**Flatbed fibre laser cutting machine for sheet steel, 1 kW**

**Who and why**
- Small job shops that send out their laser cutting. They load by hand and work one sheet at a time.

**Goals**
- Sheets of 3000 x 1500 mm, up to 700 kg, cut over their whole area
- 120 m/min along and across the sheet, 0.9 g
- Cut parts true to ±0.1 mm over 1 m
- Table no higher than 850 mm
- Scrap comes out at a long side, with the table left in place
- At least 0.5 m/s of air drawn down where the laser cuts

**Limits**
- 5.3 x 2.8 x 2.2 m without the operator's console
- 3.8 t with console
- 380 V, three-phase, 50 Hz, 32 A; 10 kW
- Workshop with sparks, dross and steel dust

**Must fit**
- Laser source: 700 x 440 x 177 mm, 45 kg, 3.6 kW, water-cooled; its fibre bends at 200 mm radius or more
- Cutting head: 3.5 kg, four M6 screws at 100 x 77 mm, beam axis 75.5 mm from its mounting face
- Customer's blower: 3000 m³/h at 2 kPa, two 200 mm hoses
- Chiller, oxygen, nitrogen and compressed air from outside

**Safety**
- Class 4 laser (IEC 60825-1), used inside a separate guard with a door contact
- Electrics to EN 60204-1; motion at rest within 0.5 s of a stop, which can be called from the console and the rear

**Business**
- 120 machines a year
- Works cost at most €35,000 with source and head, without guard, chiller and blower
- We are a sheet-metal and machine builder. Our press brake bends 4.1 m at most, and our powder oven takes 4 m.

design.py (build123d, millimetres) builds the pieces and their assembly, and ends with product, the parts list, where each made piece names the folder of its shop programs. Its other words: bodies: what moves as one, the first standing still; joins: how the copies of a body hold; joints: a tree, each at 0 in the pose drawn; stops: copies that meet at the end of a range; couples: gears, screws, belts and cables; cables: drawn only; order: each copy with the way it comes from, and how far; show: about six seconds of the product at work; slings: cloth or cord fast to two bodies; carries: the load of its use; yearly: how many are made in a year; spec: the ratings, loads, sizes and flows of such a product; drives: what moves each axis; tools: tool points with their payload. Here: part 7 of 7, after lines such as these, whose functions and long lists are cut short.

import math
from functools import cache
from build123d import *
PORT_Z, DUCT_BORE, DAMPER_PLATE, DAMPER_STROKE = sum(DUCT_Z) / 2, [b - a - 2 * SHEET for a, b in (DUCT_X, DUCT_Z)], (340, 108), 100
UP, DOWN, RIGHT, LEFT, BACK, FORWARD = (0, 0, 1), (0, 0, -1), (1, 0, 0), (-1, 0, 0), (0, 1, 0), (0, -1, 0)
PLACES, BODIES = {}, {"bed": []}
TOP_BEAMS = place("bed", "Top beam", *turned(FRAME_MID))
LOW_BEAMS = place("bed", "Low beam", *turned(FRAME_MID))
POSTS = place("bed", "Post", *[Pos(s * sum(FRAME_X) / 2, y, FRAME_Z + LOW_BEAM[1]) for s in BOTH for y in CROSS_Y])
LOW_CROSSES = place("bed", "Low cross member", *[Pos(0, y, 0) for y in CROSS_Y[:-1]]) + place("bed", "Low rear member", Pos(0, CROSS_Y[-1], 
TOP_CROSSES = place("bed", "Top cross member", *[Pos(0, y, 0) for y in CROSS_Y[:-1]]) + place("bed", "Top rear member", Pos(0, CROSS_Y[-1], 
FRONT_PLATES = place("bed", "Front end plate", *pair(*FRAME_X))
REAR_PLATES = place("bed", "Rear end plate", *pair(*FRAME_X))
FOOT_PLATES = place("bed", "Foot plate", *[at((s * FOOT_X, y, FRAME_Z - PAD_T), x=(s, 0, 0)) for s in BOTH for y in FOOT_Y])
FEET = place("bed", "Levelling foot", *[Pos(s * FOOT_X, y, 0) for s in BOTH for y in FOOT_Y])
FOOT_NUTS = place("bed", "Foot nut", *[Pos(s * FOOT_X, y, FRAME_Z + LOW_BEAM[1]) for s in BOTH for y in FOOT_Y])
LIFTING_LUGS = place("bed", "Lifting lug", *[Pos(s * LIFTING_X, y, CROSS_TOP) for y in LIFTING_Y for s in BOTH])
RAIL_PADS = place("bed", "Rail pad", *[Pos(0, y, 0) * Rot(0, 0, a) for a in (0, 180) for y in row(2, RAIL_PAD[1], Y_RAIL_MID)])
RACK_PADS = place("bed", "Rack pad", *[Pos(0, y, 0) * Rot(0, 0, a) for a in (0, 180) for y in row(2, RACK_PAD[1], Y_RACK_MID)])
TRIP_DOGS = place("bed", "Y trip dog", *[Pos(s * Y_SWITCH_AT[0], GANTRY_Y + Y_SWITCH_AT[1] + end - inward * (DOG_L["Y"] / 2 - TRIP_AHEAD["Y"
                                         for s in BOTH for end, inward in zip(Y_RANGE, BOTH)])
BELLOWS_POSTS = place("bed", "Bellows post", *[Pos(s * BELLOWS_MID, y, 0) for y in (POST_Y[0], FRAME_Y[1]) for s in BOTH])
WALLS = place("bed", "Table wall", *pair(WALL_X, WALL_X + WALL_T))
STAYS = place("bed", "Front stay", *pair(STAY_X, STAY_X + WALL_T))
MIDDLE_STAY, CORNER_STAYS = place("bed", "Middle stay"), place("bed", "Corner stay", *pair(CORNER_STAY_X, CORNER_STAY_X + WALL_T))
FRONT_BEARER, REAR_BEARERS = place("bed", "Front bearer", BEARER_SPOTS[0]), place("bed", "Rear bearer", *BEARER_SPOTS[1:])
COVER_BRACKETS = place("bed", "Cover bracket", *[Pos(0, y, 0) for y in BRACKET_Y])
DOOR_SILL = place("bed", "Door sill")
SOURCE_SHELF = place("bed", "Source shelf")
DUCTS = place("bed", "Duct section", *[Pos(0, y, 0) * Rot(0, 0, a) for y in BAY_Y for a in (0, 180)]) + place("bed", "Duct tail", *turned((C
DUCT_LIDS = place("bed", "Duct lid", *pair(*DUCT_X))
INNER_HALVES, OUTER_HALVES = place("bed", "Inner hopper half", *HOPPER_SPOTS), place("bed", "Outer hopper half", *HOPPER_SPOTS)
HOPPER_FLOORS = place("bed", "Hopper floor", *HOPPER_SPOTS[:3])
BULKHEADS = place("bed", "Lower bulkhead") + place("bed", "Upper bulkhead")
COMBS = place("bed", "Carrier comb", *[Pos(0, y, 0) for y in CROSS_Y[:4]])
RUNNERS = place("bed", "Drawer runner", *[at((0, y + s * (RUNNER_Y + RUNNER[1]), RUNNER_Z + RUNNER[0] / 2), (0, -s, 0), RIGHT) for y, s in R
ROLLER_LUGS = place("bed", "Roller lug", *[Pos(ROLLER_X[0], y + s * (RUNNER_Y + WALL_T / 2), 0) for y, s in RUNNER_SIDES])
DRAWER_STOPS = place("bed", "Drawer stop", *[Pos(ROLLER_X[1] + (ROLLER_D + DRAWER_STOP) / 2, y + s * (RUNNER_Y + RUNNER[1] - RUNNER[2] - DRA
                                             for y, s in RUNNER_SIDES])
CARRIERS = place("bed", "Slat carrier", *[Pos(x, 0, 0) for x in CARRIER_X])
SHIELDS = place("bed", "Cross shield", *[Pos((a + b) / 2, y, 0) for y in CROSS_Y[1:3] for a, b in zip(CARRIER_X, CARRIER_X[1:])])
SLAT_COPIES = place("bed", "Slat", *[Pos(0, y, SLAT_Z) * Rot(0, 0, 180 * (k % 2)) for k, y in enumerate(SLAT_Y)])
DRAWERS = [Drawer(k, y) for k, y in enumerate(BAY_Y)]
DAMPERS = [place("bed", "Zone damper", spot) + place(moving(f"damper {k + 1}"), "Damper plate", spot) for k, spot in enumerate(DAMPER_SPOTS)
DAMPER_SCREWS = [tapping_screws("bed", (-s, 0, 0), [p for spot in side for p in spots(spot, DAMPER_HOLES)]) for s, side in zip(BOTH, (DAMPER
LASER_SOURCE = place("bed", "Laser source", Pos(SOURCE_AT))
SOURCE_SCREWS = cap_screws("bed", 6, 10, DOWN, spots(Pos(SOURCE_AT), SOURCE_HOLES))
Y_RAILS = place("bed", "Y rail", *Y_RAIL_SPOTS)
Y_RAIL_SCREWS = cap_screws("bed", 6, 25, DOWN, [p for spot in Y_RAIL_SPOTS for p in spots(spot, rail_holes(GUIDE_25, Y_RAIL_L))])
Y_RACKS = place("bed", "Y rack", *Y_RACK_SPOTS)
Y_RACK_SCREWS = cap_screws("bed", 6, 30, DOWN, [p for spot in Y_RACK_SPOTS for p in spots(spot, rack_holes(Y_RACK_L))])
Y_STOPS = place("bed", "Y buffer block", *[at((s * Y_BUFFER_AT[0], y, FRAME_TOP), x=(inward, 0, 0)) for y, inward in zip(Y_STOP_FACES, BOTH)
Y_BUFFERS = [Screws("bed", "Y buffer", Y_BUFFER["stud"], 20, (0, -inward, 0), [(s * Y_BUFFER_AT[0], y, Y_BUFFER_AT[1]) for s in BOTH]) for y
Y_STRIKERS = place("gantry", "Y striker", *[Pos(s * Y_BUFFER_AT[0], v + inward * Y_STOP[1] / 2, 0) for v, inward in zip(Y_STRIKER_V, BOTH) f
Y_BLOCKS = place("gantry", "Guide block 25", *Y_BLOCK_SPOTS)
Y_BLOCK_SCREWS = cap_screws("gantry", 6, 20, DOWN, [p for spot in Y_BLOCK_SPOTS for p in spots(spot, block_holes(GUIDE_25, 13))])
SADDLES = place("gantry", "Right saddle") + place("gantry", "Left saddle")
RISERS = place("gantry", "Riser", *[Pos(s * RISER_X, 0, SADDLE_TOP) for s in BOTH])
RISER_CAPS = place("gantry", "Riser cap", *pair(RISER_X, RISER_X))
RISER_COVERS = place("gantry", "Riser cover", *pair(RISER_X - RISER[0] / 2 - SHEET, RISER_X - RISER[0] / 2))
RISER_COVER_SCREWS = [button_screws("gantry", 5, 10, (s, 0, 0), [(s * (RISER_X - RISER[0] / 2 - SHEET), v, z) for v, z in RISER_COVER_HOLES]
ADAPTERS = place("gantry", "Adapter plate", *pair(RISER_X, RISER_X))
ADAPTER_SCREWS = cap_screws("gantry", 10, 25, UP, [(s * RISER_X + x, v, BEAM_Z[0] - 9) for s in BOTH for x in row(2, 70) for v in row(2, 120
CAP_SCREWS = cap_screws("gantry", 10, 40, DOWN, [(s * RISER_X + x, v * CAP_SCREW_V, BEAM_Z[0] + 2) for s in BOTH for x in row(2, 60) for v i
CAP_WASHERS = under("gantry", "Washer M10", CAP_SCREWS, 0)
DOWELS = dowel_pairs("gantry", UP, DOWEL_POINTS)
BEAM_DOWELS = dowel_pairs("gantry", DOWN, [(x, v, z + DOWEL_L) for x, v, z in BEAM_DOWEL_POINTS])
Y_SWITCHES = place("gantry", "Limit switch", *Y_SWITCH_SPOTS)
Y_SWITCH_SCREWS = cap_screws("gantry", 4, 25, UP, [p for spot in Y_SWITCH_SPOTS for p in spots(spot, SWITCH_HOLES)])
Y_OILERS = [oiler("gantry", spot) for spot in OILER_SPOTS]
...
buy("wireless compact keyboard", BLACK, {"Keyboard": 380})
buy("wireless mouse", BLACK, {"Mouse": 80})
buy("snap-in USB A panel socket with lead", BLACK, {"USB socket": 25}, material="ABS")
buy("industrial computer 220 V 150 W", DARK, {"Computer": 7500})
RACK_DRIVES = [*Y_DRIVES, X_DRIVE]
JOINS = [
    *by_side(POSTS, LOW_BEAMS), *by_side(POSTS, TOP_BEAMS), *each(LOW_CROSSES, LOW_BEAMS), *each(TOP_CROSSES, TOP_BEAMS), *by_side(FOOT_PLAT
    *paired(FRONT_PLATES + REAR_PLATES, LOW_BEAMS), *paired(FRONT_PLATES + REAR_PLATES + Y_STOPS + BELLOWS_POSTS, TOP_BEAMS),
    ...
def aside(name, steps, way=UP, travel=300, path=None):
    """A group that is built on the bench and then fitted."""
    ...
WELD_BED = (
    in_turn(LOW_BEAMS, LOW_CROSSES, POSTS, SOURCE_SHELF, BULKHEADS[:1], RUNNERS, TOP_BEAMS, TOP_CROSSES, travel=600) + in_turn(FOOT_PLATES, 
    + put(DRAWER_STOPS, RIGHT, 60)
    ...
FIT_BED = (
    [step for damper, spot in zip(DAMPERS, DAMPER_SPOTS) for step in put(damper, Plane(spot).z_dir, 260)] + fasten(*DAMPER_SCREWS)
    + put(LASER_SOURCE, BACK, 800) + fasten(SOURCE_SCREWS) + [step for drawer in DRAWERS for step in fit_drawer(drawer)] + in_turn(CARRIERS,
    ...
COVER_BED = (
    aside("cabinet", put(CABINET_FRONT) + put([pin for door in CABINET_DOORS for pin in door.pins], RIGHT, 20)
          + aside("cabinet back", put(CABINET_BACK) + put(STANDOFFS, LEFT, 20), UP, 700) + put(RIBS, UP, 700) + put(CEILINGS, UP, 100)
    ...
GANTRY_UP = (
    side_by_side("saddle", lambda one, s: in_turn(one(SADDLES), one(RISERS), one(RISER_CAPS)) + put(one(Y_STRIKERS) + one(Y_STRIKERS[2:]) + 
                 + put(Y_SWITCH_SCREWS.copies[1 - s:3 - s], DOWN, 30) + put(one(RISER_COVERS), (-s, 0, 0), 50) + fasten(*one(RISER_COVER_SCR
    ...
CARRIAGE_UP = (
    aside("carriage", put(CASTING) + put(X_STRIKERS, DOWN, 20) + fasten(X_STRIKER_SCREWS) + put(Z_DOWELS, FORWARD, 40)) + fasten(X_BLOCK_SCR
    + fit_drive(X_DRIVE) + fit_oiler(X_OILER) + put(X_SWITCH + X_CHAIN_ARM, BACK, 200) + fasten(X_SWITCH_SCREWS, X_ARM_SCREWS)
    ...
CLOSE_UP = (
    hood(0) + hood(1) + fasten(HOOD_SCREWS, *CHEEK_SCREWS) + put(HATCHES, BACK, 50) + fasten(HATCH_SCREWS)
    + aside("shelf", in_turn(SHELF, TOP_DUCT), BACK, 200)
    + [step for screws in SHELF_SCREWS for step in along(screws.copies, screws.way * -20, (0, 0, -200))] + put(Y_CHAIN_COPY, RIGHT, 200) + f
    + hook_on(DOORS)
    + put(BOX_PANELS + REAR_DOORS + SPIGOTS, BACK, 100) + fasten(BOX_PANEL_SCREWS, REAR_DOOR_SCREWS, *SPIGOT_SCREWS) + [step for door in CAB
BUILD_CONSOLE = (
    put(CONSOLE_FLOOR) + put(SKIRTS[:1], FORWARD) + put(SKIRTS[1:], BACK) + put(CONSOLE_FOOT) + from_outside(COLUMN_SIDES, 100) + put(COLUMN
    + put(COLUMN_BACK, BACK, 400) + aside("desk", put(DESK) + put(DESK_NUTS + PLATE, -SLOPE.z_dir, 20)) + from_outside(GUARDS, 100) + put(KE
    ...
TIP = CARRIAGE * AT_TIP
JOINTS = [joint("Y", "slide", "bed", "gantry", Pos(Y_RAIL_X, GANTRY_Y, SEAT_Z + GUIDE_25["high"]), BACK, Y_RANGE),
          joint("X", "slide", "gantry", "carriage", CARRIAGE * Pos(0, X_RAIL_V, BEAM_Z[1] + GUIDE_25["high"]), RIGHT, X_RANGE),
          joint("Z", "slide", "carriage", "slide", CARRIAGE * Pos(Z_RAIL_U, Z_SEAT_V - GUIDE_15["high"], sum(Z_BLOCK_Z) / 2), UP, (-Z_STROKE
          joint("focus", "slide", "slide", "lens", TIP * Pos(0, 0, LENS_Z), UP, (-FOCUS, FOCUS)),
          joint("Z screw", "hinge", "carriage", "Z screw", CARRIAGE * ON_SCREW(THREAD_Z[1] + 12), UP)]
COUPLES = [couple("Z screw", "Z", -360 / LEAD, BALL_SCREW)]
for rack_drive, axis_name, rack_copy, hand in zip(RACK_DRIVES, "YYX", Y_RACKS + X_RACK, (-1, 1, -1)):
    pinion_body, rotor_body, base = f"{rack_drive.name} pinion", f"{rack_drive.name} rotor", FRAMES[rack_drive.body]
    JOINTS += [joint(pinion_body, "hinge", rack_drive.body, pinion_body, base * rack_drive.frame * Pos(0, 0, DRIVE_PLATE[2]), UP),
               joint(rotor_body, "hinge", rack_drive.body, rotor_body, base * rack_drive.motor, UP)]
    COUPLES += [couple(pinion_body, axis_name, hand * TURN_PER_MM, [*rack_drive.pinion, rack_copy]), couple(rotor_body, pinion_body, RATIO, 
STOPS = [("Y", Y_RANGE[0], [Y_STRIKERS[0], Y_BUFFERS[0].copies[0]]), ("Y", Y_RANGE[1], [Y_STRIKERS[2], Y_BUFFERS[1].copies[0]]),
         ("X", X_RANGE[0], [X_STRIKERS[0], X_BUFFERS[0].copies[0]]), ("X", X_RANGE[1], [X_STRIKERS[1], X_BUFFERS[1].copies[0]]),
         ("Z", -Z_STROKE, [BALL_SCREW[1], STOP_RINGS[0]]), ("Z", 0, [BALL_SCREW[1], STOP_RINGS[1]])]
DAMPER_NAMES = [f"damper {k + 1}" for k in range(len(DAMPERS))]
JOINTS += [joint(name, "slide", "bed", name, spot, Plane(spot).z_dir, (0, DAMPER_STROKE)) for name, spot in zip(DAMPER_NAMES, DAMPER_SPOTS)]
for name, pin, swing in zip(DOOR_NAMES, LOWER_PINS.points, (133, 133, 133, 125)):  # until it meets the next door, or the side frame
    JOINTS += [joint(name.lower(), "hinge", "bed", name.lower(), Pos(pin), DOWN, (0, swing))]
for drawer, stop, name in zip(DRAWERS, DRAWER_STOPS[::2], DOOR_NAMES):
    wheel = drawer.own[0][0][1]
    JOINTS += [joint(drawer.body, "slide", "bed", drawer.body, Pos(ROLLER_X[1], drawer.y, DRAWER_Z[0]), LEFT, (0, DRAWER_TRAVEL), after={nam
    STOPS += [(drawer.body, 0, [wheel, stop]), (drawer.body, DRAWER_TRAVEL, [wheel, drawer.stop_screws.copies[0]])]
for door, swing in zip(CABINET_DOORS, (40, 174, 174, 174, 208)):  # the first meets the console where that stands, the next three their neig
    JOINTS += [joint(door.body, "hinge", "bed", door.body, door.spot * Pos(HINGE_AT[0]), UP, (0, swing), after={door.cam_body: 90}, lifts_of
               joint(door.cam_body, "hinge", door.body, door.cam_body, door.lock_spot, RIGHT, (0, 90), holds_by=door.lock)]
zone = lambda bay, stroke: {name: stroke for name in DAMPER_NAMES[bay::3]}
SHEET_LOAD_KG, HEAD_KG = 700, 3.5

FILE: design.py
# An open Class 4 laser: it runs only inside a guarded area. The guard with its door contact and warning lamp, the chiller and the blower stand apart and plug into the service inlet
product = {
    "name": "Fibre laser sheet cutting machine, 3000 x 1500, 1 kW",
    "yearly": 120,
    "pieces": PIECES,
    "bodies": BODIES,
    "joins": JOINS,
    "joints": JOINTS,
    "couples": COUPLES,
    "stops": [{"joint": name, "at": end, "between": between} for name, end, between in STOPS],
    # Forces: motor torque x 5 x 0.95 / pinion radius, and x 2 pi x 0.9 / lead; the peak is three times the rated torque.
    # At 0.9 g the gantry takes 3700 N and the carriage 810 N, rotors included; the slide takes 310 N. X and Y give their rated force up to 1330 mm/s.
    "drives": [*[{"joint": "Y", "by": drive.servo, "rated": 1075, "peak": 3225, "speed": 2000} for drive in Y_DRIVES],
               {"joint": "X", "by": X_DRIVE.servo, "rated": 715, "peak": 2150, "speed": 2000},
               {"joint": "Z", "by": Z_MOTOR, "rated": 715, "peak": 2150, "speed": 500, "brake": True},
               {"joint": "focus", "by": HEAD, "rated": 20, "peak": 40, "speed": 100},
               *[{"joint": name, "by": damper, "rated": 300, "peak": 300, "speed": 250} for name, damper in zip(DAMPER_NAMES, DAMPERS)]],  # at 6 bar, less the spring
    "tools": [{"on": NOZZLE[0], "at": list(TIP.position), "payload_kg": HEAD_KG}],
    "slings": [*[[copy, "bed", "gantry"] for copy in FRONT_BELLOWS + REAR_BELLOWS + Y_CHAIN_COPY], *[[copy, "gantry", "carriage"] for copy in X_BELLOWS + X_CHAIN_COPY],
               [Z_CHAIN_COPY[0], "carriage", "slide"]],
    "cables": CABLES,
    "order": WELD_BED + FIT_BED + COVER_BED + GANTRY_UP + CARRIAGE_UP + CLOSE_UP + aside("console", BUILD_CONSOLE, RIGHT, 300),
    "show": [{"move": {"Y": -1900, "X": 100, **zone(0, DAMPER_STROKE)}, "seconds": 1.5}, {"move": {"Z": -141, "focus": -6}, "seconds": 0.5}, {"move": {"X": 1100}, "seconds": 0.9, "steady": True},
             {"move": {"Y": -900, **zone(0, 0), **zone(1, DAMPER_STROKE)}, "seconds": 0.9, "steady": True}, {"move": {"X": 100, "focus": 6}, "seconds": 0.9, "steady": True},
             {"move": {"Y": -1900, **zone(0, DAMPER_STROKE), **zone(1, 0)}, "seconds": 0.9, "steady": True}, {"move": {"Z": 0, "focus": 0}, "seconds": 0.4},
             {"move": {"Y": 0, "X": 0, **zone(0, 0)}, "seconds": 1.5}],
    "carries": [{"on": SLAT_COPIES, "newtons": round(SHEET_LOAD_KG * 9.81)}],
    "spec": {"grams": 3371000,
             "volts": 380, "watts": 10000}}
